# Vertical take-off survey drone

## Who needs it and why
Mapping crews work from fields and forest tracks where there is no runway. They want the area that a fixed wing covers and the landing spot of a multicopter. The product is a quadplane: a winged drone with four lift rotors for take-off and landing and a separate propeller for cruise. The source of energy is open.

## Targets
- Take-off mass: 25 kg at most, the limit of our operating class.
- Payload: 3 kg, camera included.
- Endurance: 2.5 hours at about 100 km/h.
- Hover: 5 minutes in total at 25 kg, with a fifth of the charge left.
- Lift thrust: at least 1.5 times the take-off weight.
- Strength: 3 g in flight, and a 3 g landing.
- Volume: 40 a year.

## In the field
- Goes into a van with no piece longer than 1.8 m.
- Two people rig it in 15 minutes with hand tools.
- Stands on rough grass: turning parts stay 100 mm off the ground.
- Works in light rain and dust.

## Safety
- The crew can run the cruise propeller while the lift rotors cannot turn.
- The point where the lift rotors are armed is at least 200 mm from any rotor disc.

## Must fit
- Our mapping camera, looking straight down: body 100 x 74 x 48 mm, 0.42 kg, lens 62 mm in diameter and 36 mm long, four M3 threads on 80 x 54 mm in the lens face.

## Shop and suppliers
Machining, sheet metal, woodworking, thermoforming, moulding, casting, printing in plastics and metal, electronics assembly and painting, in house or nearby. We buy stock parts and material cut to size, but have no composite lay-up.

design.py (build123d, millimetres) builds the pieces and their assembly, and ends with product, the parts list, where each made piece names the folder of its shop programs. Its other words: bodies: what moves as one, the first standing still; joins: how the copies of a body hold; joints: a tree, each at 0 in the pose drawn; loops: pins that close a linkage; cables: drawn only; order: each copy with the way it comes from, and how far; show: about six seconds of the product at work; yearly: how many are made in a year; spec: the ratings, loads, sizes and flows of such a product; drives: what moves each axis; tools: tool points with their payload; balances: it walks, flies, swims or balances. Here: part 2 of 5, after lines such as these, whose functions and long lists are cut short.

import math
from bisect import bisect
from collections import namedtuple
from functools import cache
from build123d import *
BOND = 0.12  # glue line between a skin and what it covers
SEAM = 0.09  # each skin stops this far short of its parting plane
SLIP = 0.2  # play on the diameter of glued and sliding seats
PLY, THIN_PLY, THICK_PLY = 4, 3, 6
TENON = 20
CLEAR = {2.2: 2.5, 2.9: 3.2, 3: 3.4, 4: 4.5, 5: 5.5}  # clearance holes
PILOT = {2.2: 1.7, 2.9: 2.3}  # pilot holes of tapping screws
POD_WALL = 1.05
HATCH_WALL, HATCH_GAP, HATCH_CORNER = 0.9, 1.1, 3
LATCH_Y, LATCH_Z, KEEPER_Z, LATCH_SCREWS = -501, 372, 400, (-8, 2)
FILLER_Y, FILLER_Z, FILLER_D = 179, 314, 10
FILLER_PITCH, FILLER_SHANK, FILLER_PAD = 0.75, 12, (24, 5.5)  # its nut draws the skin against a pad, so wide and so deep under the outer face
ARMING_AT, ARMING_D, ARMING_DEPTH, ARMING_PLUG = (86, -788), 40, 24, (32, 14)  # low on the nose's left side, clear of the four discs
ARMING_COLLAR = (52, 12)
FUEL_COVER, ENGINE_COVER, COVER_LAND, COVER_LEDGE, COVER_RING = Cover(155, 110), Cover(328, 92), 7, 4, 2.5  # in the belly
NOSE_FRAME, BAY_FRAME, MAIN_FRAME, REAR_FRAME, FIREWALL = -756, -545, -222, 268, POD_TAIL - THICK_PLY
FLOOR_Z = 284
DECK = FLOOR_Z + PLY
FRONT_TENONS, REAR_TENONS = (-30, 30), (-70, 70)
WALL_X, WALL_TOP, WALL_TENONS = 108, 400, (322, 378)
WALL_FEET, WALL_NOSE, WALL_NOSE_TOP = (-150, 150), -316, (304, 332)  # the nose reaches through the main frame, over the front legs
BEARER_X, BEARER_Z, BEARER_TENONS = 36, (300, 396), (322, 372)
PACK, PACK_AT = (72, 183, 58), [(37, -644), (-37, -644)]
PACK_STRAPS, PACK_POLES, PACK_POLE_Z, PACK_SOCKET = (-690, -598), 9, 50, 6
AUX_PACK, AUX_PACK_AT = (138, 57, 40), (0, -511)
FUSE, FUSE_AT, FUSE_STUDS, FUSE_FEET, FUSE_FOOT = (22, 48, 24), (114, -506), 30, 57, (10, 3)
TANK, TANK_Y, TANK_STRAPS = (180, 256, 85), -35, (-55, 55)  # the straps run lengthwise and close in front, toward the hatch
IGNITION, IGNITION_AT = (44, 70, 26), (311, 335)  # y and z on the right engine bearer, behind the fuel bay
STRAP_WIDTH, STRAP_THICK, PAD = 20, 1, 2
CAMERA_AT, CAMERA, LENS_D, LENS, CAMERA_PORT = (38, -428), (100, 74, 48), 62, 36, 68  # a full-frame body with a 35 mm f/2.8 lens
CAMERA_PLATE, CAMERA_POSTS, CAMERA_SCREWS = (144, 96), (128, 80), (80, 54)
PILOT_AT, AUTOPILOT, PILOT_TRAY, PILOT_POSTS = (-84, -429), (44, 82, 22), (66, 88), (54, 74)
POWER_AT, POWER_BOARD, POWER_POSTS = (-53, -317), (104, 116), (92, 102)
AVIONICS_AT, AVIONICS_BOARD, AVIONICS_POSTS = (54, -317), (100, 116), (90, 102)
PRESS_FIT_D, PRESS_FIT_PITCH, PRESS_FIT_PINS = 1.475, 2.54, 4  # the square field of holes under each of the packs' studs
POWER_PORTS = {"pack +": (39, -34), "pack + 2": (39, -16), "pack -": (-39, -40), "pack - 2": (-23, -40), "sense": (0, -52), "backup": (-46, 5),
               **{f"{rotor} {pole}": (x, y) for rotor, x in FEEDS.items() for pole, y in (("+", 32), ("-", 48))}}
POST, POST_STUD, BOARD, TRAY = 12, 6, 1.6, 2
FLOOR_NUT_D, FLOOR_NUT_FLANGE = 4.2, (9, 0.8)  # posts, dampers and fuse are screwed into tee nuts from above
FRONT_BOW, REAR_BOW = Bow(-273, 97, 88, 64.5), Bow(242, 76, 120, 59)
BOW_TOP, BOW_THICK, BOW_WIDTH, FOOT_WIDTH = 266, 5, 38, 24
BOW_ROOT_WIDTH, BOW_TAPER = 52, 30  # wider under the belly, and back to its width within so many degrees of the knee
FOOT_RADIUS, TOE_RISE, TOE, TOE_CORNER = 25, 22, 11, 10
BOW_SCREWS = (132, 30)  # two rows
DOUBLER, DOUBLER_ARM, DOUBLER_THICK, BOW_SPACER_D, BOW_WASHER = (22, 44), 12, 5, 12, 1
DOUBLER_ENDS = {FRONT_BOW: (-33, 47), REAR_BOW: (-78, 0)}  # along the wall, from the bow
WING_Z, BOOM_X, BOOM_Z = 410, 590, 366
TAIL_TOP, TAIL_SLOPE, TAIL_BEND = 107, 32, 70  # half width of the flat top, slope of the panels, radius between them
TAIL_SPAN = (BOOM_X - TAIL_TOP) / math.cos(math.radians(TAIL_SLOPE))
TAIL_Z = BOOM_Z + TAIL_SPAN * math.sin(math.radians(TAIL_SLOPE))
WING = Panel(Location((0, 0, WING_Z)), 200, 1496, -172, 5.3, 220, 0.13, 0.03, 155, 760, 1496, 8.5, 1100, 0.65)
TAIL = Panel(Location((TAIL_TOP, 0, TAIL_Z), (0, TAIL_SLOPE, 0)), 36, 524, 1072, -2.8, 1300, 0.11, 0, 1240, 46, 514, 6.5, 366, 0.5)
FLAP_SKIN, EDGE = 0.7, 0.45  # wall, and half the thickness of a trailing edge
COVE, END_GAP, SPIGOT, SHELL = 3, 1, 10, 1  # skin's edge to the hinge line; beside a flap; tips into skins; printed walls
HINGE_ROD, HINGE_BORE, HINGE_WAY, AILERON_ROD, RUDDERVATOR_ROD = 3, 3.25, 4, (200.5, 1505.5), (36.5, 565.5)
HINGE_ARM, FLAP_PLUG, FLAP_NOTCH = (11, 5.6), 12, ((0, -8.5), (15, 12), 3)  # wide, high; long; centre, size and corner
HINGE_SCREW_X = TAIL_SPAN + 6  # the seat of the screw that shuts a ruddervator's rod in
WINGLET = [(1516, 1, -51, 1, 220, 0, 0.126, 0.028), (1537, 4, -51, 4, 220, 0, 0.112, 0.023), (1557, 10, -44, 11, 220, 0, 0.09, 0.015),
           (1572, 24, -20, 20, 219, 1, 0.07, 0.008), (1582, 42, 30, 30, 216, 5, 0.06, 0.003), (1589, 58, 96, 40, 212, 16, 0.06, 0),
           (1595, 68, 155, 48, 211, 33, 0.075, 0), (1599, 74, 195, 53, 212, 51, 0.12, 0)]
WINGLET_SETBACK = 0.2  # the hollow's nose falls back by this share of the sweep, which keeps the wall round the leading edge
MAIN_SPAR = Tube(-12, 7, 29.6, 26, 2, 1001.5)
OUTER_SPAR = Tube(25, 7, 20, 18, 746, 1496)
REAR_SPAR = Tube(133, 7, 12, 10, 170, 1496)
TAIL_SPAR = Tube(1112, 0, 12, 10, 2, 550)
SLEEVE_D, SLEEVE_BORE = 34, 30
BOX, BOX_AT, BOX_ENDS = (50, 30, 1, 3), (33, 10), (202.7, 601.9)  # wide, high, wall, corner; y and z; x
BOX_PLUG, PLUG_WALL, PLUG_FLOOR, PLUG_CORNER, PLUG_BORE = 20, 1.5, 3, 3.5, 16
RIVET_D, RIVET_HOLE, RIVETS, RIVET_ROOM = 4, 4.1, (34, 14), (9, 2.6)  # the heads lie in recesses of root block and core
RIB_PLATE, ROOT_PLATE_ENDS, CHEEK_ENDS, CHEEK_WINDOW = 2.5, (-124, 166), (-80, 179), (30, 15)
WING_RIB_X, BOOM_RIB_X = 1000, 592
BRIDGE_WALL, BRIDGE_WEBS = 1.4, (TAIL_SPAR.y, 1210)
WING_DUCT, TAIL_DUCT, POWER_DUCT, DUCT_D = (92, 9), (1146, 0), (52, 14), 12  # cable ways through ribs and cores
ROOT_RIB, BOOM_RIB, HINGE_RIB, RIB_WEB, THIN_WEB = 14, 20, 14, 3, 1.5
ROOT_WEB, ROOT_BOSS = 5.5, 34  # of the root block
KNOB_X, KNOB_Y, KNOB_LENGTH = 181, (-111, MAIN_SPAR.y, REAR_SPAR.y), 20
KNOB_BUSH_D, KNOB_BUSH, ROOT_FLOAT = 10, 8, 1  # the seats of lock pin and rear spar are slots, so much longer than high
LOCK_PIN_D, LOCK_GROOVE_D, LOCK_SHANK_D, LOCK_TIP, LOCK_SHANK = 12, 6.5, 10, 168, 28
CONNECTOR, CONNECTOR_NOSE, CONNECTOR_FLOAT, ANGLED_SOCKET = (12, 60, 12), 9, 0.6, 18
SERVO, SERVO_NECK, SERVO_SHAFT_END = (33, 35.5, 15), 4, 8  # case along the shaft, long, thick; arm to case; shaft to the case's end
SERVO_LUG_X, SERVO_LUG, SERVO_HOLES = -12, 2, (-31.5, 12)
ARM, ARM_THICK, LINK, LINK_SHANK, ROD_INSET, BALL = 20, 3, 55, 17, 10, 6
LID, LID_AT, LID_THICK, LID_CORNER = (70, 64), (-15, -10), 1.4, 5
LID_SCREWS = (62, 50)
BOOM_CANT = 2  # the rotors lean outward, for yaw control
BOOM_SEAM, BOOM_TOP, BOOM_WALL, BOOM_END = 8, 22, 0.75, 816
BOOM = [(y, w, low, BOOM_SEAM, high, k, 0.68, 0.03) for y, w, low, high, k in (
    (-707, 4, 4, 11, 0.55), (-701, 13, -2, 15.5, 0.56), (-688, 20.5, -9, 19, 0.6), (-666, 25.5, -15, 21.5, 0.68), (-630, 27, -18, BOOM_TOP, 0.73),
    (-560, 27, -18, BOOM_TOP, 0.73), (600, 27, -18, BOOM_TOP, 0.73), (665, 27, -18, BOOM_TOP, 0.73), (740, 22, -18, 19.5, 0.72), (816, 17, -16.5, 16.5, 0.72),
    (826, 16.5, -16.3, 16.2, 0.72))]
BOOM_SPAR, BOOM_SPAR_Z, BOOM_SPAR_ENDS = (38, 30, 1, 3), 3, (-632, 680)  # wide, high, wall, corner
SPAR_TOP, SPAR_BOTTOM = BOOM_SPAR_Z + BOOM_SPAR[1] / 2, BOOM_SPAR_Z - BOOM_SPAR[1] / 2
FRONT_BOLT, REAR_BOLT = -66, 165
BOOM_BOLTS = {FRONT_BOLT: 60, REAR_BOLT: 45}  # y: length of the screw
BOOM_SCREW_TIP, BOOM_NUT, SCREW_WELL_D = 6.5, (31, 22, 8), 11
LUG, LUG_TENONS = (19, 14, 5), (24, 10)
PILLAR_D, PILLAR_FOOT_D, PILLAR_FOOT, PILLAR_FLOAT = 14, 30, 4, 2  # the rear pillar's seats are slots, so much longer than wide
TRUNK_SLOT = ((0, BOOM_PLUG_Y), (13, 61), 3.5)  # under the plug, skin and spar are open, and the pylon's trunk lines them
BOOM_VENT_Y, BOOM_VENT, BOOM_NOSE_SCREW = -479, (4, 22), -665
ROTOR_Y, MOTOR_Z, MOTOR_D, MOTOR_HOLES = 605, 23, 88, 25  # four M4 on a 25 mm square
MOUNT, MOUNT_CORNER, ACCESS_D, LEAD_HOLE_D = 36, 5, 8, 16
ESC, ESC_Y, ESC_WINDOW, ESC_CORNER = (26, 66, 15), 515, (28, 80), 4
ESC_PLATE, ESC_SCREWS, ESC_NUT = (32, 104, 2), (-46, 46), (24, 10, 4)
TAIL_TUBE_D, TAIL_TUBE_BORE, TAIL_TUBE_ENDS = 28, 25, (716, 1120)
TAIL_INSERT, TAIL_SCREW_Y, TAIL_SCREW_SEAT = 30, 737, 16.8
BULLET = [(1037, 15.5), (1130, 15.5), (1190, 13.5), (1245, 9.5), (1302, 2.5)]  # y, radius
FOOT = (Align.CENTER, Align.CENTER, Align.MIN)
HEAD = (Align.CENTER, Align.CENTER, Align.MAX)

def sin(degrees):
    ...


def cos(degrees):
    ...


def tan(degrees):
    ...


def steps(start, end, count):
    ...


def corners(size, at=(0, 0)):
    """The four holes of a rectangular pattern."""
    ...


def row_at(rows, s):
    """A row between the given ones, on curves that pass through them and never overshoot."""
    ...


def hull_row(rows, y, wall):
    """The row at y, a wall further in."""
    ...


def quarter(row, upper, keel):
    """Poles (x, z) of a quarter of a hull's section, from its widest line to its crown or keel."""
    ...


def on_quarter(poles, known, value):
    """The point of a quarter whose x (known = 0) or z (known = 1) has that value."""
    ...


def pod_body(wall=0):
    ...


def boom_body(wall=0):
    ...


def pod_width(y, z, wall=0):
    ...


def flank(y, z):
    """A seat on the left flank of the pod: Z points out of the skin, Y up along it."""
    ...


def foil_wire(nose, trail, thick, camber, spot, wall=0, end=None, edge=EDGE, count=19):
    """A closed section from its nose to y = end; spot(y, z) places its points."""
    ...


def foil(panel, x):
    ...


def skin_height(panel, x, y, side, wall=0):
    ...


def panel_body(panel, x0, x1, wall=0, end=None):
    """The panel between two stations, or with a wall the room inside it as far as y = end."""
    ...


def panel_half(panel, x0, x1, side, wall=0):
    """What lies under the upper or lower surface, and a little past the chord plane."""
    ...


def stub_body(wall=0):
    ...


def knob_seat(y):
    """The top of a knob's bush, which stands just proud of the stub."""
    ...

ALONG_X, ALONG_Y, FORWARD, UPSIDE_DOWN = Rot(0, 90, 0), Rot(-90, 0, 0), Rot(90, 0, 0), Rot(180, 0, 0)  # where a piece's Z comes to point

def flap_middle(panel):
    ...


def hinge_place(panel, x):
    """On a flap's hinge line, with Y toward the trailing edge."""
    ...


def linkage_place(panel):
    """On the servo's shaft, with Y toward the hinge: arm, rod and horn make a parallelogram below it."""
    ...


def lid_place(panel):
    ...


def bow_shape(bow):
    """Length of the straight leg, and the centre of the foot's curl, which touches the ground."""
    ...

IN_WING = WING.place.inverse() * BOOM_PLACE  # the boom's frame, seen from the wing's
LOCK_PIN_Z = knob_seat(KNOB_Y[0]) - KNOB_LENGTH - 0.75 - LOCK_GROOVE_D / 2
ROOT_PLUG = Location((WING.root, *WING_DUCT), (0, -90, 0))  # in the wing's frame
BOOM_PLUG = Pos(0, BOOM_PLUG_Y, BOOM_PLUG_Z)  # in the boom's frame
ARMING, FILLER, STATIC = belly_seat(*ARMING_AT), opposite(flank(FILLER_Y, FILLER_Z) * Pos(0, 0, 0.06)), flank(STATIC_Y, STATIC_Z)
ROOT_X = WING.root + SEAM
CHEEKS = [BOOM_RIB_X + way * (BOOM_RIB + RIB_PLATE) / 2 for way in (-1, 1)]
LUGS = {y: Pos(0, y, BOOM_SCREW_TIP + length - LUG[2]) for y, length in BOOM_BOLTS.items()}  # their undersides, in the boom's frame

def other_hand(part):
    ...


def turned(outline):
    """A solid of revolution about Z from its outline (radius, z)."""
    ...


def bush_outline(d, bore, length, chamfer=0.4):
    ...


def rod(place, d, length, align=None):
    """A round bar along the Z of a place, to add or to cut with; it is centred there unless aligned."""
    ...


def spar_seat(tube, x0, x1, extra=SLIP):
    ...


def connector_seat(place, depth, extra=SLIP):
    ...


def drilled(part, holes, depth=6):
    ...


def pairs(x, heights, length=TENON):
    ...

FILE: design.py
def floor(y0, y1, slots=(), holes=(), windows=()):
    """A plywood floor between two frames, drawn as (x, y). Slots and windows are (x, y, wide, long), holes (x, y, d)."""
    left = [(pod_width(y, FLOOR_Z, POD_WALL), y) for y in steps(y0 + PLY, y1, 16)]  # its lower edge lies on the belly, and glue fills the wedge above
    right = [(-x, y) for x, y in left]
    with BuildPart() as part:
        with BuildSketch():
            with BuildLine():
                Spline(*left)
                Spline(*right)
                Line(left[0], right[0])
                Line(left[-1], right[-1])
            make_face()
            with Locations(*[(x, y0 + PLY) for x in FRONT_TENONS], *[(x, y1) for x in REAR_TENONS]):
                Rectangle(TENON, 2 * PLY)
            for x, y, wide, long in slots:
                with Locations((x, y)):
                    Rectangle(wide, long, mode=Mode.SUBTRACT)
            for x, y, wide, long in windows:
                with Locations((x, y)):
                    RectangleRounded(wide, long, 10, mode=Mode.SUBTRACT)
            for x, y, d in holes:
                with Locations((x, y)):
                    Circle(d / 2, mode=Mode.SUBTRACT)
        extrude(amount=PLY, dir=(0, 0, 1))
    return part.part


def strap_slots(width, y):
    return [(side * (width + STRAP_THICK + 2) / 2, y, STRAP_THICK + 2, STRAP_WIDTH + 2) for side in (1, -1)]


PACKS_WIDE = PACK_AT[0][0] - PACK_AT[1][0] + PACK[0]
POSTS = corners(POWER_POSTS, POWER_AT) + corners(AVIONICS_POSTS, AVIONICS_AT)
DAMPERS = corners(CAMERA_POSTS, CAMERA_AT) + corners(PILOT_POSTS, PILOT_AT)
FUSE_SCREWS = [(FUSE_AT[0], FUSE_AT[1] + end * FUSE_FEET / 2) for end in (-1, 1)]
FLOOR_NUTS = POSTS + DAMPERS + FUSE_SCREWS


def make_battery_floor():
    return floor(NOSE_FRAME, BAY_FRAME, [slot for y in PACK_STRAPS for slot in strap_slots(PACKS_WIDE, y)], windows=[(x, y + along, 54, long) for x, y in PACK_AT for along, long in ((-76, 32), (0, 68), (74, 28))])


def make_equipment_floor():
    holes = [(x, y, FLOOR_NUT_D + 0.1) for x, y in FLOOR_NUTS] + [(x, y, BOW_SPACER_D + SLIP) for x, y in corners(BOW_SCREWS, (0, FRONT_BOW.y))] + [(*CAMERA_AT, CAMERA_PORT)]
    windows = [(*PILOT_AT, 34, 84), *[(side * 53, -336, 66, 56) for side in (1, -1)], *[(side * 34, AUX_PACK_AT[1], 48, 36) for side in (1, -1)]]
    return floor(BAY_FRAME, MAIN_FRAME, strap_slots(AUX_PACK[0], AUX_PACK_AT[1]), holes, windows)


def make_tank_floor():
    slots = [(x, TANK_Y + y, wide, long) for x in TANK_STRAPS for y, _, long, wide in strap_slots(TANK[1], x)]
    slots += [(x, y, PLY + SLIP, length + SLIP) for x, y, length in pairs(WALL_X, WALL_FEET)]
    holes = [(x, y, BOW_SPACER_D + SLIP) for x, y in corners(BOW_SCREWS, (0, REAR_BOW.y))] + [(0, *FUEL_COVER)]
    windows = [(0, -192, 176, 32), *[(0, TANK_Y + end * 60, 144, 98) for end in (-1, 1)], *[(side * 81, 130, 30, 56) for side in (1, -1)]]
    return floor(MAIN_FRAME, REAR_FRAME, slots, holes, windows)


def make_side_wall():  # carries the wing's sleeve down to the floor, the frames and the legs' doublers
    front, spar = MAIN_FRAME + PLY, (MAIN_SPAR.y, WING_Z + MAIN_SPAR.z)
    crown, notch = spar[1] + SLEEVE_D / 2 + 8, DECK + DOUBLER_THICK + SLIP / 2
    (a, b), (c, d) = ([bow.y + y + way * SLIP for y, way in zip(ends, (-1, 1))] for bow, ends in DOUBLER_ENDS.items())
    with BuildPart() as wall:
        with BuildSketch():
            Polygon((WALL_NOSE, DECK), (a, DECK), (a, notch), (b, notch), (b, DECK), (c, DECK), (c, notch), (d, notch), (REAR_FRAME, DECK + 14), (REAR_FRAME, WALL_TOP),
                    (spar[0] + 60, WALL_TOP), (spar[0] + 22, crown), (spar[0] - 22, crown), (spar[0] - 60, WALL_TOP), (front, WALL_TOP),
                    (front, WALL_NOSE_TOP[1]), (MAIN_FRAME - 10, WALL_NOSE_TOP[1]), (WALL_NOSE, WALL_NOSE_TOP[0]), align=None)
            with Locations((front, WALL_TENONS[1]), *[(REAR_FRAME, z) for z in WALL_TENONS]):
                Rectangle(2 * PLY, TENON)
            with Locations(*[(y, DECK) for y in WALL_FEET]):
                Rectangle(TENON, 2 * PLY)
            with Locations(spar):
                Circle((SLEEVE_D + SLIP) / 2, mode=Mode.SUBTRACT)
            with Locations((-122, 346), (130, 346)):
                RectangleRounded(124, 64, 20, mode=Mode.SUBTRACT)
        extrude(amount=PLY / 2, both=True)
    return wall.part


def make_engine_bearer():
    front, (low, high) = REAR_FRAME + PLY, BEARER_Z
    with BuildPart() as bearer:
        with BuildSketch():
            Polygon((front, low), (FIREWALL, low), (FIREWALL, high), (front, high), align=None)
            with Locations(*[(front, z) for z in BEARER_TENONS]):
                Rectangle(2 * PLY, TENON)
            with Locations(*[(FIREWALL, z) for z in BEARER_TENONS]):
                Rectangle(2 * THICK_PLY, TENON)
            for z, y, wide, long in strap_slots(IGNITION[0], IGNITION_AT[0]):
                with Locations((y, IGNITION_AT[1] + z)):
                    Rectangle(long, wide, mode=Mode.SUBTRACT)
        extrude(amount=PLY / 2, both=True)
    return bearer.part


SLEEVE_LENGTH = 2 * (WING.root - 1)


def make_wing_sleeve():
    with BuildPart() as sleeve:
        with BuildSketch(Plane.YZ):
            Circle(SLEEVE_D / 2)
            Circle(SLEEVE_BORE / 2, mode=Mode.SUBTRACT)
        extrude(amount=SLEEVE_LENGTH / 2, both=True)
        with Locations((KNOB_X, 0, 0), (-KNOB_X, 0, 0)):
            Cylinder(CLEAR[5] / 2, SLEEVE_D, align=FOOT, mode=Mode.SUBTRACT)
    return sleeve.part


@cache
def make_root_block_left():  # closes the stub and takes the wing's pin, spars and plug; its seats are blind toward the fuel bay
    face, middle = WING.root - SEAM, (BOX_AT[0], WING_Z + BOX_AT[1])
    seats = list(zip(KNOB_Y, (LOCK_PIN_Z, WING_Z + MAIN_SPAR.z, WING_Z + REAR_SPAR.z), (LOCK_PIN_D, SLEEVE_D, REAR_SPAR.d)))
    with BuildPart() as block:
        with Locations((face, 0, WING_Z)):
            Box(ROOT_WEB, 2 * (WING.trail - 25), 100, align=(Align.MAX, Align.CENTER, Align.CENTER))
        add(connector_seat(WING.place * ROOT_PLUG * Pos(0, 0, 6), 6 - SEAM, 5))
        for y, z, d in seats:
            add(rod(Pos(face, y, z) * ALONG_X, d + 7, 28 if y == MAIN_SPAR.y else ROOT_BOSS, HEAD))
            with Locations((face - 14, y, z)):
                Box(28, KNOB_BUSH_D + 7, 50, align=FOOT)
        add(stub_body(POD_WALL + BOND), mode=Mode.INTERSECT)
        add(connector_seat(WING.place * ROOT_PLUG, 20), mode=Mode.SUBTRACT)
        with BuildSketch(Plane.YZ.offset(face)):
            with Locations(*corners(RIVETS, middle)):
                Circle(RIVET_ROOM[0] / 2)
        extrude(amount=-RIVET_ROOM[1], mode=Mode.SUBTRACT)
        for y, z, d in seats:
            with BuildSketch(Plane.YZ.offset(face)):
                with Locations((y, z)):
                    if y == MAIN_SPAR.y:
                        Circle((d + SLIP) / 2)
                    else:
                        SlotOverall(d + SLIP + ROOT_FLOAT, d + SLIP)
            extrude(amount=1.3 - ROOT_BOSS, mode=Mode.SUBTRACT)
            add(rod(Pos(KNOB_X, y, knob_seat(y) - KNOB_BUSH), KNOB_BUSH_D + SLIP, 20, FOOT), mode=Mode.SUBTRACT)
            add(rod(Pos(KNOB_X, y, knob_seat(y)), CLEAR[5], KNOB_LENGTH + 1, HEAD), mode=Mode.SUBTRACT)
    return block.part


def make_root_block_right():
    return other_hand(make_root_block_left())


KNOB_BUSH_OUTLINE = bush_outline(KNOB_BUSH_D, 5, KNOB_BUSH)


def make_knob_bush():  # tapped M5
    return turned(KNOB_BUSH_OUTLINE)


def backer(z, screws, wall):
    """A block behind the skin for the screws of a latch or its keeper. Its crown follows the inside of the skin."""
    with BuildPart() as block:
        with BuildSketch():
            with Locations((0, sum(screws) / len(screws))):
                RectangleRounded(16, screws[-1] - screws[0] + 9, 3)
            with Locations(*[(0, y) for y in screws]):
                Circle(PILOT[2.2] / 2, mode=Mode.SUBTRACT)
        extrude(amount=-6.5)
        add(pod_body(wall + BOND).moved(flank(LATCH_Y, z).inverse()), mode=Mode.INTERSECT)
    return block.part


def make_latch_backer():
    return backer(LATCH_Z, LATCH_SCREWS, POD_WALL)


def make_keeper_backer():
    return backer(KEEPER_Z, (0,), HATCH_WALL)


def backing(seat, size, hole):
    """A ring behind the skin, round a fitting: flat on its back, and its crown follows the inside of the skin."""
    with BuildPart() as ring:
        Cylinder(size[0] / 2, size[1], align=HEAD)
        Cylinder(hole / 2, 3 * size[1], mode=Mode.SUBTRACT)
        add(pod_body(POD_WALL + BOND).moved(seat.inverse()), mode=Mode.INTERSECT)
    return ring.part


def make_filler_pad():
    return backing(FILLER, FILLER_PAD, FILLER_D + 0.4)


def make_arming_collar():
    return backing(ARMING, ARMING_COLLAR, ARMING_D)


def tray(size, posts, holes=(), windows=()):
    with BuildPart() as plate:
        with BuildSketch():
            RectangleRounded(*size, 6)
            with Locations(*corners(posts)):
                Circle(CLEAR[3] / 2, mode=Mode.SUBTRACT)
            for x, y, d in holes:
                with Locations((x, y)):
                    Circle(d / 2, mode=Mode.SUBTRACT)
            for wide, long in windows:
                RectangleRounded(wide, long, 6, mode=Mode.SUBTRACT)
        extrude(amount=TRAY)
    return plate.part


def make_camera_plate():
    return tray(CAMERA_PLATE, CAMERA_POSTS, [(0, 0, LENS_D + 2), *[(x, y, CLEAR[3]) for x, y in corners(CAMERA_SCREWS)]])


def make_autopilot_tray():  # of steel, so that the soft dampers, not the leads, set its frequency; it has 9 mm of room all round
    return tray(PILOT_TRAY, PILOT_POSTS, windows=[(20, 50)])


def board(size, posts):
    with BuildPart() as laminate:
        with BuildSketch():
            RectangleRounded(*size, 3)
            with Locations(*corners(posts)):
                Circle(1.6, mode=Mode.SUBTRACT)
        extrude(amount=BOARD)
    return laminate.part


def make_power_board():
    with BuildPart() as laminate:
        add(board(POWER_BOARD, POWER_POSTS))
        with Locations(*[at for name, at in POWER_PORTS.items() if name.startswith("pack")]):
            with GridLocations(PRESS_FIT_PITCH, PRESS_FIT_PITCH, PRESS_FIT_PINS, PRESS_FIT_PINS):
                Hole(PRESS_FIT_D / 2)
    return laminate.part


def make_avionics_board():
    return board(AVIONICS_BOARD, AVIONICS_POSTS)


def foam_pad(size):
    with BuildPart() as pad:
        with BuildSketch():
            RectangleRounded(size[0] - 4, size[1] - 4, 6)
        extrude(amount=PAD)
    return pad.part


def make_tank_pad():
    return foam_pad((TANK[0] - 20, TANK[1] - 20))


def make_ignition_pad():
    return foam_pad(IGNITION)


# ================================================================ undercarriage
def spring_bow(bow):
    leg, knee, heel = bow_shape(bow)
    ray = lambda angle: Vector(sin(angle), cos(angle))
    toe = Vector(cos(TOE_RISE), sin(TOE_RISE)) * TOE
    with BuildPart() as part:
        with BuildSketch(Plane.XZ):
            with BuildLine():
                ends = []
                for t in (0, BOW_THICK):
                    bend = [knee + ray(a) * (bow.radius + t) for a in (0, bow.slope / 2, bow.slope)]
                    curl = [heel - ray(a) * (FOOT_RADIUS + BOW_THICK - t) for a in (bow.slope, 0, -TOE_RISE)]
                    Line((0, bend[0].Y), bend[0])
                    ThreePointArc(*bend)
                    Line(bend[2], curl[0])
                    ThreePointArc(*curl)
                    Line(curl[2], curl[2] + toe)
                    ends.append(((0, bend[0].Y), curl[2] + toe))
                for a, b in zip(*ends):
                    Line(a, b)
            make_face()
        extrude(amount=BOW_ROOT_WIDTH / 2, both=True)
        narrow = bow.flat + (bow.radius + BOW_THICK / 2) * sin(BOW_TAPER)
        with BuildSketch():
            for side in (1, -1):
                Polygon((bow.flat, side * BOW_ROOT_WIDTH / 2), (narrow, side * BOW_WIDTH / 2), (2 * heel.X, side * BOW_WIDTH / 2), (2 * heel.X, side * BOW_WIDTH), (bow.flat, side * BOW_WIDTH), align=None)
        extrude(amount=2 * BOW_TOP, both=True, mode=Mode.SUBTRACT)
        with BuildSketch(Plane(origin=(knee.X + sin(bow.slope) * bow.radius, 0, knee.Y + cos(bow.slope) * bow.radius), x_dir=(cos(bow.slope), 0, -sin(bow.slope)), z_dir=(sin(bow.slope), 0, cos(bow.slope)))):
            for side in (1, -1):
                Polygon((0, side * BOW_WIDTH / 2), (leg, side * FOOT_WIDTH / 2), (leg + 80, side * FOOT_WIDTH / 2), (leg + 80, side * BOW_WIDTH), (0, side * BOW_WIDTH), align=None)
        extrude(amount=60, both=True, mode=Mode.SUBTRACT)
        tips = [e for e in part.edges().filter_by(GeomType.LINE) if abs(e.length - BOW_THICK) < 0.01]
        fillet(sorted(tips, key=lambda e: e.center().X)[-2:], TOE_CORNER)
        mirror(about=Plane.YZ)
        with Locations(*[(x, y, BOW_TOP) for x, y in corners(BOW_SCREWS)]):
            Cylinder(CLEAR[5] / 2, 3 * BOW_THICK, mode=Mode.SUBTRACT)
    return part.part


def make_front_bow():
    return spring_bow(FRONT_BOW)


def make_rear_bow():
    return spring_bow(REAR_BOW)


def tapped_strip(size, holes, d=5, corner=None):
    with BuildPart() as strip:
        with BuildSketch():
            RectangleRounded(*size[:2], corner or d)
            with Locations(*holes):
                Circle(d / 2, mode=Mode.SUBTRACT)
        extrude(amount=size[2])
    return strip.part


DOUBLER_HOLES = corners(BOW_SCREWS)[1::2]
BOW_SPACER = bush_outline(BOW_SPACER_D, CLEAR[5], DECK - BOW_TOP)


def bow_doubler(bow):
    """The left one, about the middle of its bow; turned over, it is the right one."""
    (front, rear), end, half = DOUBLER_ENDS[bow], WALL_X + PLY / 2, DOUBLER[1] / 2
    inner, outer = (BOW_SCREWS[0] / 2 + way * DOUBLER[0] / 2 for way in (-1, 1))
    with BuildPart() as doubler:
        with BuildSketch() as outline:
            Polygon((inner, -half), (outer, -half), (end - DOUBLER_ARM, front), (end, front), (end, rear), (end - DOUBLER_ARM, rear), (outer, half), (inner, half), align=None)
            fillet(outline.vertices(), 2)
            with Locations(*DOUBLER_HOLES):
                Circle(2.5, mode=Mode.SUBTRACT)
            if bow is FRONT_BOW:  # a post of each board stands in it
                with Locations((POSTS[-1][0], POSTS[-1][1] - bow.y)):
                    Circle(3.5, mode=Mode.SUBTRACT)
        extrude(amount=DOUBLER_THICK / 2, both=True)
    return doubler.part


def make_front_doubler():  # tapped M5
    return bow_doubler(FRONT_BOW)


def make_rear_doubler():  # tapped M5
    return bow_doubler(REAR_BOW)


def make_bow_spacer():
    return turned(BOW_SPACER)


# ================================================================ wing and tail
def flap_front(panel):
    """The rear face of the web that closes the panel ahead of its flap."""
    return panel.hinge - panel.flap_radius - 1


def flap_cut(panel):
    """Where the skins' cut-out for the flap starts and ends; the aileron's runs out past the tip."""
    return panel.flap_from, panel.flap_to + (10 if panel.flap_to == panel.tip else 0)


def lid_outline(panel):
    """The servo's opening in the lower skin, from below: its centre and size."""
    centre = lid_place(panel).position
    return (centre.X, centre.Y), (LID[0] + 1, LID[1] + 1)


def boom_window():
    """The opening for the boom's plug in the wing's lower skin: its centre and size."""
    centre = (IN_WING * BOOM_PLUG).position
    return (centre.X, centre.Y), (CONNECTOR[0] + 3, CONNECTOR[1] + 3)


def skin_windows(panel, side):
    """Routed openings: centre, size and corner radius."""
    if side > 0:
        return []
    return [(*lid_outline(panel), LID_CORNER)] + ([(*boom_window(), 4)] if panel is WING else [])


def skin_holes(panel, side):
    """Drilled holes for the boom's screws above, and for its pillars below."""
    if panel is not WING:
        return []
    seat = lambda y: IN_WING * Pos(0, y, WING_Z - BOOM_Z + skin_height(WING, BOOM_X, y, side))
    return [(seat(y), SCREW_WELL_D) if side > 0 else (seat(y) * UPSIDE_DOWN, PILLAR_D + 1 + PILLAR_FLOAT * (y == REAR_BOLT)) for y in BOOM_BOLTS]


@cache
def panel_skin(panel, side):
    with BuildPart() as skin:
        add(panel_half(panel, panel.root + SEAM, panel.tip - SEAM, side))
        add(panel_half(panel, panel.root - 10, panel.tip + 10, side, panel.skin), mode=Mode.SUBTRACT)
        split(bisect_by=Plane.XY.offset(side * SEAM), keep=Keep.TOP if side > 0 else Keep.BOTTOM)
        with BuildSketch():
            start, end = flap_cut(panel)
            with Locations((start, panel.hinge - COVE)):
                RectangleRounded(end - start, 100, COVE, align=Align.MIN)
            for centre, size, corner in skin_windows(panel, side):
                with Locations(centre):
                    RectangleRounded(*size, corner)
        extrude(amount=60, both=True, mode=Mode.SUBTRACT)
    return drilled(skin.part, skin_holes(panel, side)) if panel is WING else skin.part


def make_wing_upper_skin_left():
    return panel_skin(WING, 1)


def make_wing_upper_skin_right():
    return other_hand(panel_skin(WING, 1))


def make_wing_lower_skin_left():
    return panel_skin(WING, -1)


def make_wing_lower_skin_right():
    return other_hand(panel_skin(WING, -1))


def make_tail_upper_skin_left():
    return panel_skin(TAIL, 1)


def make_tail_upper_skin_right():
    return other_hand(panel_skin(TAIL, 1))


def make_tail_lower_skin_left():
    return panel_skin(TAIL, -1)


def make_tail_lower_skin_right():
    return other_hand(panel_skin(TAIL, -1))


def spars_at(panel, x):
    return [tube for tube in ((MAIN_SPAR, OUTER_SPAR, REAR_SPAR) if panel is WING else (TAIL_SPAR,)) if tube.start <= x <= tube.end]


def box_section(grow):
    wide, high, _, corner = BOX
    with BuildSketch() as section:
        with Locations(BOX_AT):
            RectangleRounded(wide + 2 * grow, high + 2 * grow, corner + grow)
    return section.sketch


def spar_seats(panel, x0, x1, extra=SLIP):
    """Holes or bosses for all the tubes that run between two stations."""
    middle = (x0 + x1) / 2
    seats = [spar_seat(tube, x0 - 1, x1 + 1, extra) for tube in spars_at(panel, middle)]
    if panel is WING and middle < BOX_ENDS[1]:
        with BuildPart() as box:
            with BuildSketch(Plane.YZ.offset(x0 - 1)):
                add(box_section(extra / 2))
            extrude(amount=x1 - x0 + 2)
        seats.append(box.part)
    return seats


def rib_end(panel, x):
    return flap_front(panel) - THIN_PLY - 0.1 if x > panel.flap_from else panel.trail - 22


def rib_holes(panel, x):
    """Cable way and lightening holes: y, z, diameter."""
    nose, duct = foil(panel, x)[0], WING_DUCT if panel is WING else TAIL_DUCT
    spots = [*range(-52, round(nose) + 22, -36), 60] if panel is WING else [1186]
    holes = []
    for y in spots:
        top, bottom = (skin_height(panel, x, y, side) for side in (1, -1))
        holes.append((y, (top + bottom) / 2, min(round(top - bottom) - 13, 28)))
    return [(*duct, DUCT_D), *holes]

def flat_rib(x, thick, ends, holes, windows=()):
    """A wing rib of sheet, drawn as (y, z) to the smaller of its two faces. Holes are (y, z, d), windows (y, z, wide, high, corner)."""
    with BuildPart() as rib:
        with BuildSketch():
            add(Face(foil_wire(*foil(WING, x + thick / 2), Vector, WING.skin + BOND, ends[1])))
            split(bisect_by=Plane.YZ.offset(ends[0]))
            for y, z, d in [*[(t.y, t.z, t.d + SLIP) for t in spars_at(WING, x)], *holes]:
                with Locations((y, z)):
                    Circle(d / 2, mode=Mode.SUBTRACT)
            for y, z, *size in windows:
                with Locations((y, z)):
                    RectangleRounded(*size, mode=Mode.SUBTRACT)
            if BOX_ENDS[0] < x < BOX_ENDS[1]:
                add(box_section(SLIP / 2), mode=Mode.SUBTRACT)
        extrude(amount=thick / 2, both=True, dir=(0, 0, 1))
    return rib.part


def make_wing_rib():  # ties the outer spar to the end of the main one
    return flat_rib(WING_RIB_X, THIN_PLY, (WING.nose, rib_end(WING, WING_RIB_X)), rib_holes(WING, WING_RIB_X))


HINGE_AT = (WING.hinge, hinge_place(WING, 0).position.Z)


def plug_holes(at=BOX_AT):
    return [(*at, PLUG_BORE), *[(*spot, RIVET_HOLE) for spot in corners(RIVETS, at)]]


PLUG_SIZE = [v - 2 * BOX[2] - SLIP for v in BOX[:2]]


def make_box_plug():
    with BuildPart() as plug:
        with BuildSketch():
            RectangleRounded(*PLUG_SIZE, BOX[3] - BOX[2])
        extrude(amount=BOX_PLUG)
        chamfer(plug.edges().group_by(Axis.Z)[-1], 0.4)
        with BuildSketch(Plane.XY.offset(PLUG_FLOOR)):
            RectangleRounded(*[v - 2 * PLUG_WALL for v in PLUG_SIZE], PLUG_CORNER)
        extrude(amount=BOX_PLUG, mode=Mode.SUBTRACT)
        for x, y, d in plug_holes((0, 0)):
            with Locations((x, y)):
                Hole(d / 2)
    return plug.part


def make_root_plate():
    holes = [(KNOB_Y[0], LOCK_PIN_Z - WING_Z, LOCK_SHANK_D + SLIP), (*HINGE_AT, 9), (-48, 10, 30), (-84, 8, 28), *plug_holes()]
    return flat_rib(ROOT_X + RIB_PLATE / 2, RIB_PLATE, ROOT_PLATE_ENDS, holes, [(*WING_DUCT, CONNECTOR[1] + SLIP, CONNECTOR[0] + SLIP, 3)])


def boom_cheek(x, holes=()):
    """With a mortise for each lug, which leans with the boom."""
    middles = [(IN_WING * lug * Pos(0, 0, LUG[2] / 2)).position for lug in LUGS.values()]
    mortises = [(at.Y, at.Z - (x - at.X) * tan(BOOM_CANT), LUG_TENONS[1] + 2 * SLIP, LUG[2] + SLIP, 0.2) for at in middles]
    return flat_rib(x, RIB_PLATE, CHEEK_ENDS, [(*HINGE_AT, HINGE_WAY), (-45, 9, 24), *holes], [(*WING_DUCT, *CHEEK_WINDOW, 4), *mortises])


def make_inner_cheek():
    return boom_cheek(CHEEKS[0])


def make_outer_cheek():
    return boom_cheek(CHEEKS[1], plug_holes())


def make_boom_lug():
    with BuildPart() as lug:
        with BuildSketch():
            Rectangle(*LUG[:2])
            Rectangle(*LUG_TENONS)
            Circle(CLEAR[5] / 2, mode=Mode.SUBTRACT)
        extrude(amount=LUG[2])
    return lug.part


WING_CORES = [(ROOT_X + RIB_PLATE + ROOT_RIB, CHEEKS[0] - RIB_PLATE / 2), (CHEEKS[1] + RIB_PLATE / 2, WING.flap_from - HINGE_RIB),
              (WING.flap_from, WING_RIB_X - THIN_PLY / 2), (WING_RIB_X + THIN_PLY / 2, WING.tip - SPIGOT)]
TAIL_CORE = (TAIL.root + SPIGOT, TAIL.tip - SPIGOT)
LOCK_BOSS = Pos(WING.root, KNOB_Y[0], LOCK_PIN_Z - WING_Z) * ALONG_X


@cache
def foam_core(panel, x0, x1):
    """Fills the skins between two ribs, with ways for spars, cables and the aileron's rod, and pockets for what is glued in beside it."""
    with BuildPart() as core:
        add(panel_body(panel, x0 + BOND, x1 - BOND, panel.skin + BOND, rib_end(panel, (x0 + x1) / 2)))
        add(spar_seats(panel, x0, x1), mode=Mode.SUBTRACT)
        with BuildSketch(Plane.YZ.offset(x0)):
            with Locations(WING_DUCT if panel is WING else TAIL_DUCT):
                if panel is WING and x1 < BOOM_X:
                    SlotOverall(*POWER_DUCT)
                else:
                    Circle(DUCT_D / 2)
            if x1 < panel.flap_from:
                with Locations(HINGE_AT):
                    Circle(HINGE_WAY / 2)
            if panel is WING:  # lightening ways along the nose
                for y, z, d in rib_holes(WING, x1):
                    if foil(WING, x1)[0] + 30 < y < MAIN_SPAR.y:
                        with Locations((y, z)):
                            Circle(d / 2 - 1)
        extrude(amount=x1 - x0, mode=Mode.SUBTRACT)
        if panel is WING and x0 < WING.root + LOCK_SHANK:
            add(rod(LOCK_BOSS, LOCK_SHANK_D + 8, LOCK_SHANK + 1, FOOT), mode=Mode.SUBTRACT)
        if panel is WING and x0 == WING_CORES[1][0]:
            with BuildSketch(Plane.YZ.offset(x0)):
                with Locations(*corners(RIVETS, BOX_AT)):
                    Circle(RIVET_ROOM[0] / 2)
            extrude(amount=RIVET_ROOM[1], mode=Mode.SUBTRACT)
        if x0 < panel.horn < x1:
            lid = Plane(lid_place(panel))
            with BuildSketch(lid.offset(-5)):
                RectangleRounded(LID[0] + 15, LID[1] + 11, 8)
            extrude(amount=11.5, mode=Mode.SUBTRACT)
            with BuildSketch(lid):
                with Locations((-8, 0)):
                    RectangleRounded(LID[0] + 10, LID[1] - 2, 6)
            extrude(amount=SERVO[2] + 1, mode=Mode.SUBTRACT)
            with Locations((flap_middle(panel), flap_front(panel) - THIN_PLY, hinge_place(panel, 0).position.Z)):
                Box(HINGE_ARM[0] + 6, 5, HINGE_ARM[1] + 5, mode=Mode.SUBTRACT)
    return core.part


def make_wing_core_left(number):
    return foam_core(WING, *WING_CORES[number])


def make_wing_core_right(number):
    return other_hand(make_wing_core_left(number))


def make_tail_core_left():
    return foam_core(TAIL, *TAIL_CORE)


def make_tail_core_right():
    return other_hand(make_tail_core_left())


def cove_web(panel):
    """The plywood web ahead of a flap, drawn as (x, z), with the mortise of the hinge's arm."""
    spots = steps(panel.flap_from + 0.2, panel.tip - SPIGOT - 0.2, 6)
    edge = lambda side: [(x, skin_height(panel, x, flap_front(panel), side, panel.skin + BOND)) for x in spots]
    with BuildPart() as web:
        with BuildSketch():
            Polygon(*edge(-1), *edge(1)[::-1], align=None)
            with Locations((flap_middle(panel), hinge_place(panel, 0).position.Z)):
                Rectangle(HINGE_ARM[0] + SLIP, HINGE_ARM[1] + SLIP, mode=Mode.SUBTRACT)
        extrude(amount=THIN_PLY / 2, both=True)
    return web.part


def make_aileron_web():
    return cove_web(WING)


def make_ruddervator_web():
    return cove_web(TAIL)


def flanged_rib(x0, x1, web, thick, bosses):
    """A printed wing rib: a web that starts at x = web, a flange all round for the glue, and bosses round its spars and fittings."""
    end = WING.trail - 22
    with BuildPart() as rib:
        add(panel_body(WING, x0, x1, WING.skin + BOND, end))
        for a, b in ((x0 - 1, web), (web + thick, x1 + 1)):
            if b - a > 2:
                add(panel_body(WING, a, b, WING.skin + BOND + 1.2, end - 8).cut(*spar_seats(WING, x0 - 1, x1 + 1, 4), *bosses), mode=Mode.SUBTRACT)
        add(spar_seats(WING, x0, x1), mode=Mode.SUBTRACT)
    return rib.part


def on_rod(panel, x, d, length):
    """A boss or a hole on the hinge line, from x outward; a negative length runs inward."""
    return rod(hinge_place(panel, x) * ALONG_X, d, abs(length), FOOT if length > 0 else HEAD)


def lead_in(place, way=1):
    """The funnel of a hinge bore that starts at a place and runs that way along its X."""
    return Solid.make_cone(HINGE_BORE / 2 + 1.6, HINGE_BORE / 2 - 0.4, 2).moved(place * Rot(0, way * 90, 0) * Pos(0, 0, -1))


def hinge_bore(length):
    """The rod's bore, along X, right through a piece of that length."""
    return rod(ALONG_X, HINGE_BORE, length + 2).fuse(*[lead_in(Pos(-way * length / 2, 0, 0), way) for way in (1, -1)])


@cache
def make_root_rib_left():  # glued behind the root plate; pliers reach the end of the aileron's rod in its pocket
    x0 = ROOT_X + RIB_PLATE
    with BuildPart() as rib:
        add(flanged_rib(x0, x0 + ROOT_RIB, x0, THIN_WEB, [connector_seat(ROOT_PLUG, CONNECTOR[2], 5), on_rod(WING, x0, 14, 11)]))
        add(rod(LOCK_BOSS * Pos(0, 0, RIB_PLATE + 1), LOCK_SHANK_D + 7, LOCK_SHANK - RIB_PLATE - 1, FOOT))
        add([rod(LOCK_BOSS, LOCK_SHANK_D + SLIP, 80), connector_seat(ROOT_PLUG, 30)], mode=Mode.SUBTRACT)
        add([on_rod(WING, x0 - 1, 9, 9), on_rod(WING, x0, HINGE_WAY, ROOT_RIB)], mode=Mode.SUBTRACT)
    return rib.part


def make_root_rib_right():
    return other_hand(make_root_rib_left())


def pillar_seat(y, top):
    """In the boom's frame, from the spar up: round for the front pillar, a slot for the rear one."""
    with BuildPart() as seat:
        with BuildSketch(Plane.XY.offset(SPAR_TOP)):
            with Locations((0, y)):
                if y == FRONT_BOLT:
                    Circle((PILLAR_D + 0.3) / 2)
                else:
                    SlotOverall(PILLAR_D + 0.3 + PILLAR_FLOAT, PILLAR_D + 0.3, rotation=90)
        extrude(amount=top - SPAR_TOP)
    return seat.part


@cache
def make_boom_rib_left():
    """Spaces the cheeks and guides the boom's pillars. The socket's pocket is open toward the root: the socket slides in with its leads on, and the inner cheek shuts it in."""
    x0, x1, plug = BOOM_RIB_X - BOOM_RIB / 2, BOOM_RIB_X + BOOM_RIB / 2, IN_WING * BOOM_PLUG
    columns = [Solid.make_box(30, 24, 100).moved(IN_WING * Pos(-15, y - 12, 0)) for y in BOOM_BOLTS]
    with BuildPart() as rib:
        add(flanged_rib(x0, x1, BOOM_RIB_X - THIN_WEB / 2, THIN_WEB, [*columns, connector_seat(plug, ANGLED_SOCKET + 2, 4)]))
        add([connector_seat(plug, ANGLED_SOCKET + 0.1), on_rod(WING, x0, HINGE_WAY + 1, BOOM_RIB)], mode=Mode.SUBTRACT)
        with Locations(plug):
            Box(BOOM_RIB, CONNECTOR[1] + SLIP, 2 * ANGLED_SOCKET + 0.2, align=(Align.MAX, Align.CENTER, Align.CENTER), mode=Mode.SUBTRACT)
        with BuildSketch(Plane.YZ.offset(x0)):
            with Locations(WING_DUCT):
                RectangleRounded(*CHEEK_WINDOW, 4)
        extrude(amount=BOOM_RIB, mode=Mode.SUBTRACT)
        for y, lug in LUGS.items():
            with Locations(IN_WING * lug * Pos(0, 0, LUG[2] / 2)):
                Box(2 * BOOM_RIB, LUG[1] + 3, LUG[2] + 0.4, mode=Mode.SUBTRACT)
            add([pillar_seat(y, lug.position.Z + 1).moved(IN_WING), rod(IN_WING * lug, SCREW_WELL_D, 30, FOOT)], mode=Mode.SUBTRACT)
    return rib.part


def make_boom_rib_right():
    return other_hand(make_boom_rib_left())


@cache
def make_hinge_rib_left():  # bears the aileron's rod at the flap's inner end
    x1 = WING.flap_from
    with BuildPart() as rib:
        add(flanged_rib(x1 - HINGE_RIB, x1, x1 - RIB_WEB, RIB_WEB, [rod(hinge_place(WING, x1) * ALONG_X, 10, 40)]))
        add([hinge_bore(HINGE_RIB).moved(hinge_place(WING, x1 - HINGE_RIB / 2)), rod(Pos(x1, *WING_DUCT) * ALONG_X, DUCT_D, 40)], mode=Mode.SUBTRACT)
    return rib.part


def make_hinge_rib_right():
    return other_hand(make_hinge_rib_left())


def spigot(panel, x, way):
    """The plug of a printed tip, root or bridge that is glued into the skins at x; it points that way along the span."""
    end = panel.trail - 18 if panel is TAIL else flap_front(panel)
    tapers = way * panel.sweep > 0
    section = lambda depth, wall, end: foil_wire(*foil(panel, x + way * max(depth, 0) * tapers), lambda y, z: Vector(x + way * depth, y, z), panel.skin + BOND + wall, end)
    plug = Solid.make_loft([section(depth, 0, end) for depth in (-1, SPIGOT)], ruled=True)
    hollow = Solid.make_loft([section(depth, THIN_WEB, panel.hinge - 14) for depth in (0.5, SPIGOT + 1)], ruled=True)
    return plug.cut(hollow.cut(*[spar_seat(t, x - 20, x + 20, 4) for t in spars_at(panel, x + way)]))


@cache
def make_winglet_left():
    x0 = WING.tip + SEAM
    rows = [(n, *row) for n, row in enumerate([(x0, 0, foil(WING, x0)[0], 0, WING.trail, 0, WING.thick, WING.camber), *WINGLET])]

    def section(n, wall=0):
        _, x, roll, nose, high, trail, low, *shape = row_at(rows, n)
        spot = lambda y, h: Vector(x - h * sin(roll), y, low + (high - low) * (trail - y) / (trail - nose) + h * cos(roll))
        setback = wall and WINGLET_SETBACK * (nose - foil(WING, x0)[0])
        return foil_wire(nose + setback, trail, *shape, spot, wall, wall and trail - 30)
    with BuildPart() as tip:
        add(Solid.make_loft([section(n) for n in steps(0, len(WINGLET), 33)]))
        add(Solid.make_loft([section(n, SHELL + 0.1 * n) for n in steps(0.1, 4, 27)]).cut(rod(hinge_place(WING, x0) * ALONG_X, 8, 28)), mode=Mode.SUBTRACT)
        add(spigot(WING, x0, -1))
        add([spar_seat(tube, x0 - 20, x0 + 3) for tube in (OUTER_SPAR, REAR_SPAR)], mode=Mode.SUBTRACT)
        add([rod(Pos(x0 - 5, y, z) * ALONG_X, d, 18) for y, z, d in rib_holes(WING, x0)], mode=Mode.SUBTRACT)
        add([on_rod(WING, AILERON_ROD[1] + 0.5, HINGE_BORE, -20), lead_in(hinge_place(WING, x0))], mode=Mode.SUBTRACT)
    return tip.part


def make_winglet_right():
    return other_hand(make_winglet_left())


def make_tail_root():
    """The bullet on the tail tube with the panel's first length, in the panel's frame."""
    x0, axis = TAIL.tip + SEAM, Pos(TAIL_SPAN, 0, 0) * ALONG_Y
    front, seat = BULLET[0][0], TAIL_TUBE_ENDS[1]
    with BuildPart() as bullet:
        with BuildSketch():
            with BuildLine():
                Spline(*[(TAIL_SPAN + r, y) for y, r in BULLET[1:]], tangents=((0, 1), (-0.15, 1)))
                Polyline((TAIL_SPAN + BULLET[1][1], BULLET[1][0]), (TAIL_SPAN + BULLET[0][1], front), (TAIL_SPAN, front), (TAIL_SPAN, BULLET[-1][0]), (TAIL_SPAN + BULLET[-1][1], BULLET[-1][0]))
            make_face()
        revolve(axis=Axis((TAIL_SPAN, 0, 0), (0, 1, 0)), revolution_arc=360)
    with BuildPart() as root:
        add(panel_body(TAIL, x0, TAIL_SPAN - 2))
        add(spigot(TAIL, x0, -1))
        add(panel_body(TAIL, x0 + 2, TAIL_SPAN - 17, SHELL, TAIL.trail - 20).cut(spar_seat(TAIL_SPAR, x0, TAIL_SPAN, 4), on_rod(TAIL, x0, 7, 40)), mode=Mode.SUBTRACT)
        add(bullet.part)
        add(rod(axis * Pos(0, 0, front - 1), TAIL_TUBE_D + SLIP, seat - front + 1, FOOT), mode=Mode.SUBTRACT)
        add(Solid.make_cone(13.5, 9, 110).moved(axis * Pos(0, 0, seat - 1)), mode=Mode.SUBTRACT)
        add([spar_seat(TAIL_SPAR, x0 - 20, TAIL_SPAR.end + 0.5), on_rod(TAIL, x0 - 20, HINGE_BORE, 80), on_rod(TAIL, HINGE_SCREW_X, 8, 10)], mode=Mode.SUBTRACT)
        add(rod(Pos(TAIL_SPAN, *TAIL_DUCT) * ALONG_X, 16, 80, HEAD), mode=Mode.SUBTRACT)
        add(rod(Pos(x0 - 5, rib_holes(TAIL, x0)[1][0], 0) * ALONG_X, 13, 20), mode=Mode.SUBTRACT)
    return root.part


def bridge_body(wall, end, short):
    """The flat top of the tail with its two bends, as far as short of the skins."""
    tangent = TAIL_BEND * tan(TAIL_SLOPE / 2)
    flat, arc = TAIL_TOP - tangent, math.radians(TAIL_SLOPE) * TAIL_BEND
    length = flat + arc + TAIL.root - tangent - short
    wires = []
    for s in steps(-length, length, 29):
        side, roll = math.copysign(1, s), TAIL_SLOPE * min(max((abs(s) - flat) / arc, 0), 1)
        run = max(abs(s) - flat - arc, 0)
        x = min(abs(s), flat) + TAIL_BEND * sin(roll) + run * cos(roll)
        z = TAIL_Z - TAIL_BEND * (1 - cos(roll)) - run * sin(roll)
        spot = lambda y, h: Vector(side * (x + h * sin(roll)), y, z + h * cos(roll))
        wires.append(foil_wire(*foil(TAIL, tangent * roll / TAIL_SLOPE + run), spot, wall, end))
    return Solid.make_loft(wires)


def make_tail_bridge():
    x0 = TAIL.root - SEAM
    sides = lambda shape: [left := shape.moved(TAIL.place), other_hand(left)]
    bosses = [spar_seat(TAIL_SPAR, TAIL_SPAR.start - 2, x0 - 1, 4)]
    holes = [spar_seat(TAIL_SPAR, TAIL_SPAR.start - 0.5, x0 + 20), on_rod(TAIL, RUDDERVATOR_ROD[0] - 0.5, HINGE_BORE, 20), lead_in(hinge_place(TAIL, x0 + SPIGOT), -1),
             *[rod(Pos(x0 + 4, y, z) * ALONG_X, d, 18) for y, z, d in rib_holes(TAIL, x0)]]
    with BuildPart() as bridge:
        add(bridge_body(0, None, SEAM))
        with BuildPart(mode=Mode.PRIVATE) as webs:
            with Locations(*[(0, y, TAIL_Z) for y in BRIDGE_WEBS]):
                Box(4 * TAIL_TOP, RIB_WEB, 200)
            with Locations(*[(x, BRIDGE_WEBS[0], TAIL_Z) for x in (-40, 0, 40)]):
                Cylinder(4, 300, rotation=(90, 0, 0), mode=Mode.SUBTRACT)
        add(bridge_body(BRIDGE_WALL, TAIL.trail - 20, 2).cut(webs.part), mode=Mode.SUBTRACT)
        add([copy for shape in (spigot(TAIL, x0, 1), *bosses) for copy in sides(shape)])
        add([copy for shape in holes for copy in sides(shape)], mode=Mode.SUBTRACT)
    return bridge.part


LOCK_PIN = [(0, 0), (3, 0), (LOCK_PIN_D / 2, 6), (LOCK_PIN_D / 2, KNOB_X - LOCK_TIP - 2.7), (LOCK_GROOVE_D / 2, KNOB_X - LOCK_TIP - 2.7),
            (LOCK_GROOVE_D / 2, KNOB_X - LOCK_TIP + 2.7), (LOCK_PIN_D / 2, KNOB_X - LOCK_TIP + 2.7), (LOCK_PIN_D / 2, WING.root + SEAM - LOCK_TIP),
            (LOCK_SHANK_D / 2, WING.root + SEAM - LOCK_TIP), (LOCK_SHANK_D / 2, WING.root + LOCK_SHANK - LOCK_TIP - 0.5),
            (LOCK_SHANK_D / 2 - 0.5, WING.root + LOCK_SHANK - LOCK_TIP), (0, WING.root + LOCK_SHANK - LOCK_TIP)]


def make_lock_pin():  # the front knob's tip stands in its groove
    return turned(LOCK_PIN)


# ================================================================ flaps and their linkages
def flap_length(panel):
    return panel.flap_to - panel.flap_from - 2 * END_GAP


def flap_slope(panel):
    """Half the wedge angle of a flap."""
    chord = panel.trail - panel.hinge
    return math.degrees(math.asin(panel.flap_radius / math.hypot(chord, EDGE)) - math.atan2(EDGE, chord))


def flap_half(panel, wall, length, end):
    """Half a flap along X, hinge line at the origin: a round nose and a flat as far as y = end. It reaches a little past its middle plane."""
    r, slope, past = panel.flap_radius - wall, flap_slope(panel), -3 if wall else -1
    shoulder = (r * sin(slope), r * cos(slope))
    tail = (end, shoulder[1] - (end - shoulder[0]) * tan(slope))
    with BuildPart() as half:
        with BuildSketch(Plane.YZ):
            with BuildLine():
                RadiusArc((-r, 0), shoulder, r)
                Polyline(shoulder, tail, (end, past), (-r, past), (-r, 0))
            make_face()
        extrude(amount=length / 2, both=True)
    return half.part


def flap_skin(panel):
    chord = panel.trail - panel.hinge
    with BuildPart() as skin:
        add(flap_half(panel, 0, flap_length(panel) - 2 * SEAM, chord))
        add(flap_half(panel, FLAP_SKIN, flap_length(panel) + 20, chord + 3), mode=Mode.SUBTRACT)
        split(bisect_by=Plane.XY.offset(SEAM))
        with BuildSketch():
            centre, size, corner = FLAP_NOTCH
            with Locations(centre):
                RectangleRounded(*size, corner)
        extrude(amount=2 * panel.flap_radius, mode=Mode.SUBTRACT)
    return skin.part


def flap_plug(panel):
    with BuildPart() as plug:
        add(flap_half(panel, FLAP_SKIN + BOND, FLAP_PLUG, panel.trail - panel.hinge - 10))
        split(bisect_by=Plane.XY)
        mirror(about=Plane.XY)
        add(hinge_bore(FLAP_PLUG), mode=Mode.SUBTRACT)
        add(rod(Pos(0, 12, 0) * ALONG_X, panel.flap_radius - 0.5, 2 * FLAP_PLUG), mode=Mode.SUBTRACT)
    return plug.part


def hinge_arm(panel):
    """Goes through the web from the front, up to its flange; its eye is at the origin."""
    (wide, high), web = HINGE_ARM, flap_front(panel) - THIN_PLY - panel.hinge
    with BuildPart() as arm:
        with BuildSketch(Plane.YZ):
            Circle(high / 2)
            Rectangle(-web, high, align=(Align.MAX, Align.CENTER))
        extrude(amount=wide / 2, both=True)
        with BuildSketch(Plane.XZ.offset(-web)):
            RectangleRounded(wide + 5, high + 4.4, 2)
        extrude(amount=2)
        add(hinge_bore(wide), mode=Mode.SUBTRACT)
    return arm.part


def horn(panel):
    eye = (hinge_place(panel, panel.horn).inverse() * linkage_place(panel) * Pos(0, LINK, -ARM)).position
    foot = Rot(flap_slope(panel), 0, 0) * Pos(0, 0, -panel.flap_radius - 0.1)
    toe, heel = ((foot * Pos(0, y, -1)).position for y in (5, 24))
    with BuildPart() as part:
        with BuildSketch(Plane.YZ):
            with Locations((eye.Y, eye.Z)):
                Circle(4)
            Polygon((eye.Y - 2.8, eye.Z + 2.8), (eye.Y + 2, eye.Z - 3.4), (heel.Y, heel.Z), (toe.Y, toe.Z), align=None)
            with Locations((eye.Y, eye.Z)):
                Circle(1.6, mode=Mode.SUBTRACT)
        extrude(amount=ARM_THICK / 2, both=True)
        with BuildSketch(Plane(foot)):
            with Locations((0, 15)):
                RectangleRounded(14, 24, 3)
        extrude(amount=-1.5)
    return part.part


def make_aileron_skin():
    return flap_skin(WING)


def make_ruddervator_skin():
    return flap_skin(TAIL)


def make_aileron_plug():
    return flap_plug(WING)


def make_ruddervator_plug():
    return flap_plug(TAIL)


def make_aileron_hinge_arm():
    return hinge_arm(WING)


def make_ruddervator_hinge_arm():
    return hinge_arm(TAIL)


def make_aileron_horn():
    return horn(WING)


def make_ruddervator_horn():
    return horn(TAIL)


@cache
def servo_frame(panel):
    """Glued inside the lower skin round the opening; the lid is screwed to its ledges."""
    plane = Plane(lid_place(panel))
    with BuildPart() as ring:
        with BuildSketch(plane.offset(-3)):
            RectangleRounded(LID[0] + 14, LID[1] + 10, 8)
        extrude(amount=5.6)
        with BuildSketch(plane):
            with Locations(*corners(LID_SCREWS)):
                Circle(3.5)
        extrude(amount=6)
        add(panel_body(panel, panel.horn - 100, panel.horn + 100, panel.skin + BOND, panel.hinge), mode=Mode.INTERSECT)
        with BuildSketch(plane):
            RectangleRounded(LID[0] + 1, LID[1] + 1, LID_CORNER)
        extrude(amount=-4, mode=Mode.SUBTRACT)
        with BuildSketch(plane):
            RectangleRounded(LID_SCREWS[0] - 8, LID[1] - 3, 3)
            with Locations(*corners(LID_SCREWS)):
                Circle(PILOT[2.2] / 2)
        extrude(amount=8, both=True, mode=Mode.SUBTRACT)
    return ring.part


def make_aileron_servo_frame_left():
    return servo_frame(WING)


def make_aileron_servo_frame_right():
    return other_hand(servo_frame(WING))


def make_tail_servo_frame_left():
    return servo_frame(TAIL)


def make_tail_servo_frame_right():
    return other_hand(servo_frame(TAIL))


def servo_posts(reach):
    """Two posts for a servo's lugs, in the servo's frame, from reach below its shaft."""
    with BuildPart() as posts:
        for y, way in zip(SERVO_HOLES, (-1, 1)):
            with Locations((SERVO_LUG_X - SERVO_LUG, y + way * 0.4, -reach)):
                Box(9, 8, reach + 4.5, align=(Align.MAX, Align.CENTER, Align.MIN))
            add(rod(Pos(SERVO_LUG_X, y, 0) * ALONG_X, PILOT[2.9], 30), mode=Mode.SUBTRACT)
    return posts.part


@cache
def make_servo_lid_left():
    seat = Plane.XY.offset(-SERVO[2] / 2)
    with BuildPart() as lid:
        with BuildSketch(seat):
            with Locations(LID_AT):
                RectangleRounded(*LID, LID_CORNER)
            with Locations(*corners(LID_SCREWS, LID_AT)):
                Circle(CLEAR[2.2] / 2, mode=Mode.SUBTRACT)
            SlotOverall(26, ARM_THICK + 2, rotation=90, mode=Mode.SUBTRACT)
        extrude(amount=-LID_THICK)
        with BuildSketch(seat):  # two ribs lead the servo's torque from the posts toward the screws
            with Locations(*[(LID_AT[0], y + way * 5.9) for y, way in zip(SERVO_HOLES, (-1, 1))]):
                Rectangle(LID_SCREWS[0] - 12, 4)
        extrude(amount=6.5)
        add(servo_posts(SERVO[2] / 2))
    return lid.part


def make_servo_lid_right():
    return other_hand(make_servo_lid_left())


# ================================================================ booms
MOTOR_SPOTS = [(0, -ROTOR_Y), (0, ROTOR_Y)]
MOTOR_SCREWS = [spot for at in MOTOR_SPOTS for spot in corners((MOTOR_HOLES, MOTOR_HOLES), at)]
ESC_SPOTS = [(0, -ESC_Y), (0, ESC_Y)]
ESC_OPENING = (ESC_PLATE[0] + 1, ESC_PLATE[1] + 1)  # in the lower skin


def boom_windows():
    """Routed openings of the upper skin: centre, size and corner radius."""
    centre, (wide, long), corner = TRUNK_SLOT
    return [*[(at, (MOUNT + 1, MOUNT + 1), MOUNT_CORNER) for at in MOTOR_SPOTS], (centre, (wide + 5, long + 2), corner), ((0, BOOM_VENT_Y), BOOM_VENT, 1.9)]


def boom_height(x, y, upper=True, wall=0):
    return on_quarter(quarter(hull_row(BOOM, y, wall), upper, 0), 0, abs(x))[1]


def boom_holes(side):
    if side > 0:
        spots = [*[(0, y, PILLAR_FOOT_D + 1) for y in BOOM_BOLTS], (0, BOOM_NOSE_SCREW, CLEAR[2.9])]
    else:
        spots = [*[(x, y, ACCESS_D) for x, y in MOTOR_SCREWS], *[(x, y, LEAD_HOLE_D) for x, y in MOTOR_SPOTS], (0, TAIL_SCREW_Y, 10)]
    return [(Pos(x, y, boom_height(x, y, side > 0)) * (Rot(0, 0, 0) if side > 0 else UPSIDE_DOWN), d) for x, y, d in spots]


@cache
def boom_shell():
    with BuildPart() as shell:
        add(boom_body())
        add(boom_body(BOOM_WALL), mode=Mode.SUBTRACT)
        split(bisect_by=Plane.XZ.offset(-BOOM_END + SEAM))
    return shell.part


def make_boom_upper_skin():
    with BuildPart() as skin:
        add(boom_shell())
        split(bisect_by=Plane.XY.offset(BOOM_SEAM + SEAM))
        with BuildSketch():
            for centre, size, corner in boom_windows():
                with Locations(centre):
                    RectangleRounded(*size, corner)
        extrude(amount=40, mode=Mode.SUBTRACT)
    return drilled(skin.part, boom_holes(1), 4)


def make_boom_lower_skin():
    with BuildPart() as skin:
        add(boom_shell())
        split(bisect_by=Plane.XY.offset(BOOM_SEAM - SEAM), keep=Keep.BOTTOM)
        with BuildSketch():
            with Locations(*ESC_SPOTS):
                RectangleRounded(*ESC_OPENING, ESC_CORNER)
        extrude(amount=-40, mode=Mode.SUBTRACT)
    return drilled(skin.part, boom_holes(-1), 5)


def spar_holes():
    """Holes in the boom's spar: x, y, diameter, and 1 in its top or -1 in its bottom."""
    return [*[(x, y, CLEAR[4], 1) for x, y in MOTOR_SCREWS], *[(0, y, CLEAR[5], 1) for y in BOOM_BOLTS],
            *[(x, y, ACCESS_D, -1) for x, y in MOTOR_SCREWS], *[(x, y, LEAD_HOLE_D, -1) for x, y in MOTOR_SPOTS],
            *[(x, y + along, CLEAR[3], -1) for x, y in ESC_SPOTS for along in ESC_SCREWS]]


def spar_section(grow):
    wide, high, _, corner = BOOM_SPAR
    with BuildSketch() as section:
        with Locations((0, BOOM_SPAR_Z)):
            RectangleRounded(wide + 2 * grow, high + 2 * grow, max(corner + grow, 1))
    return section.sketch
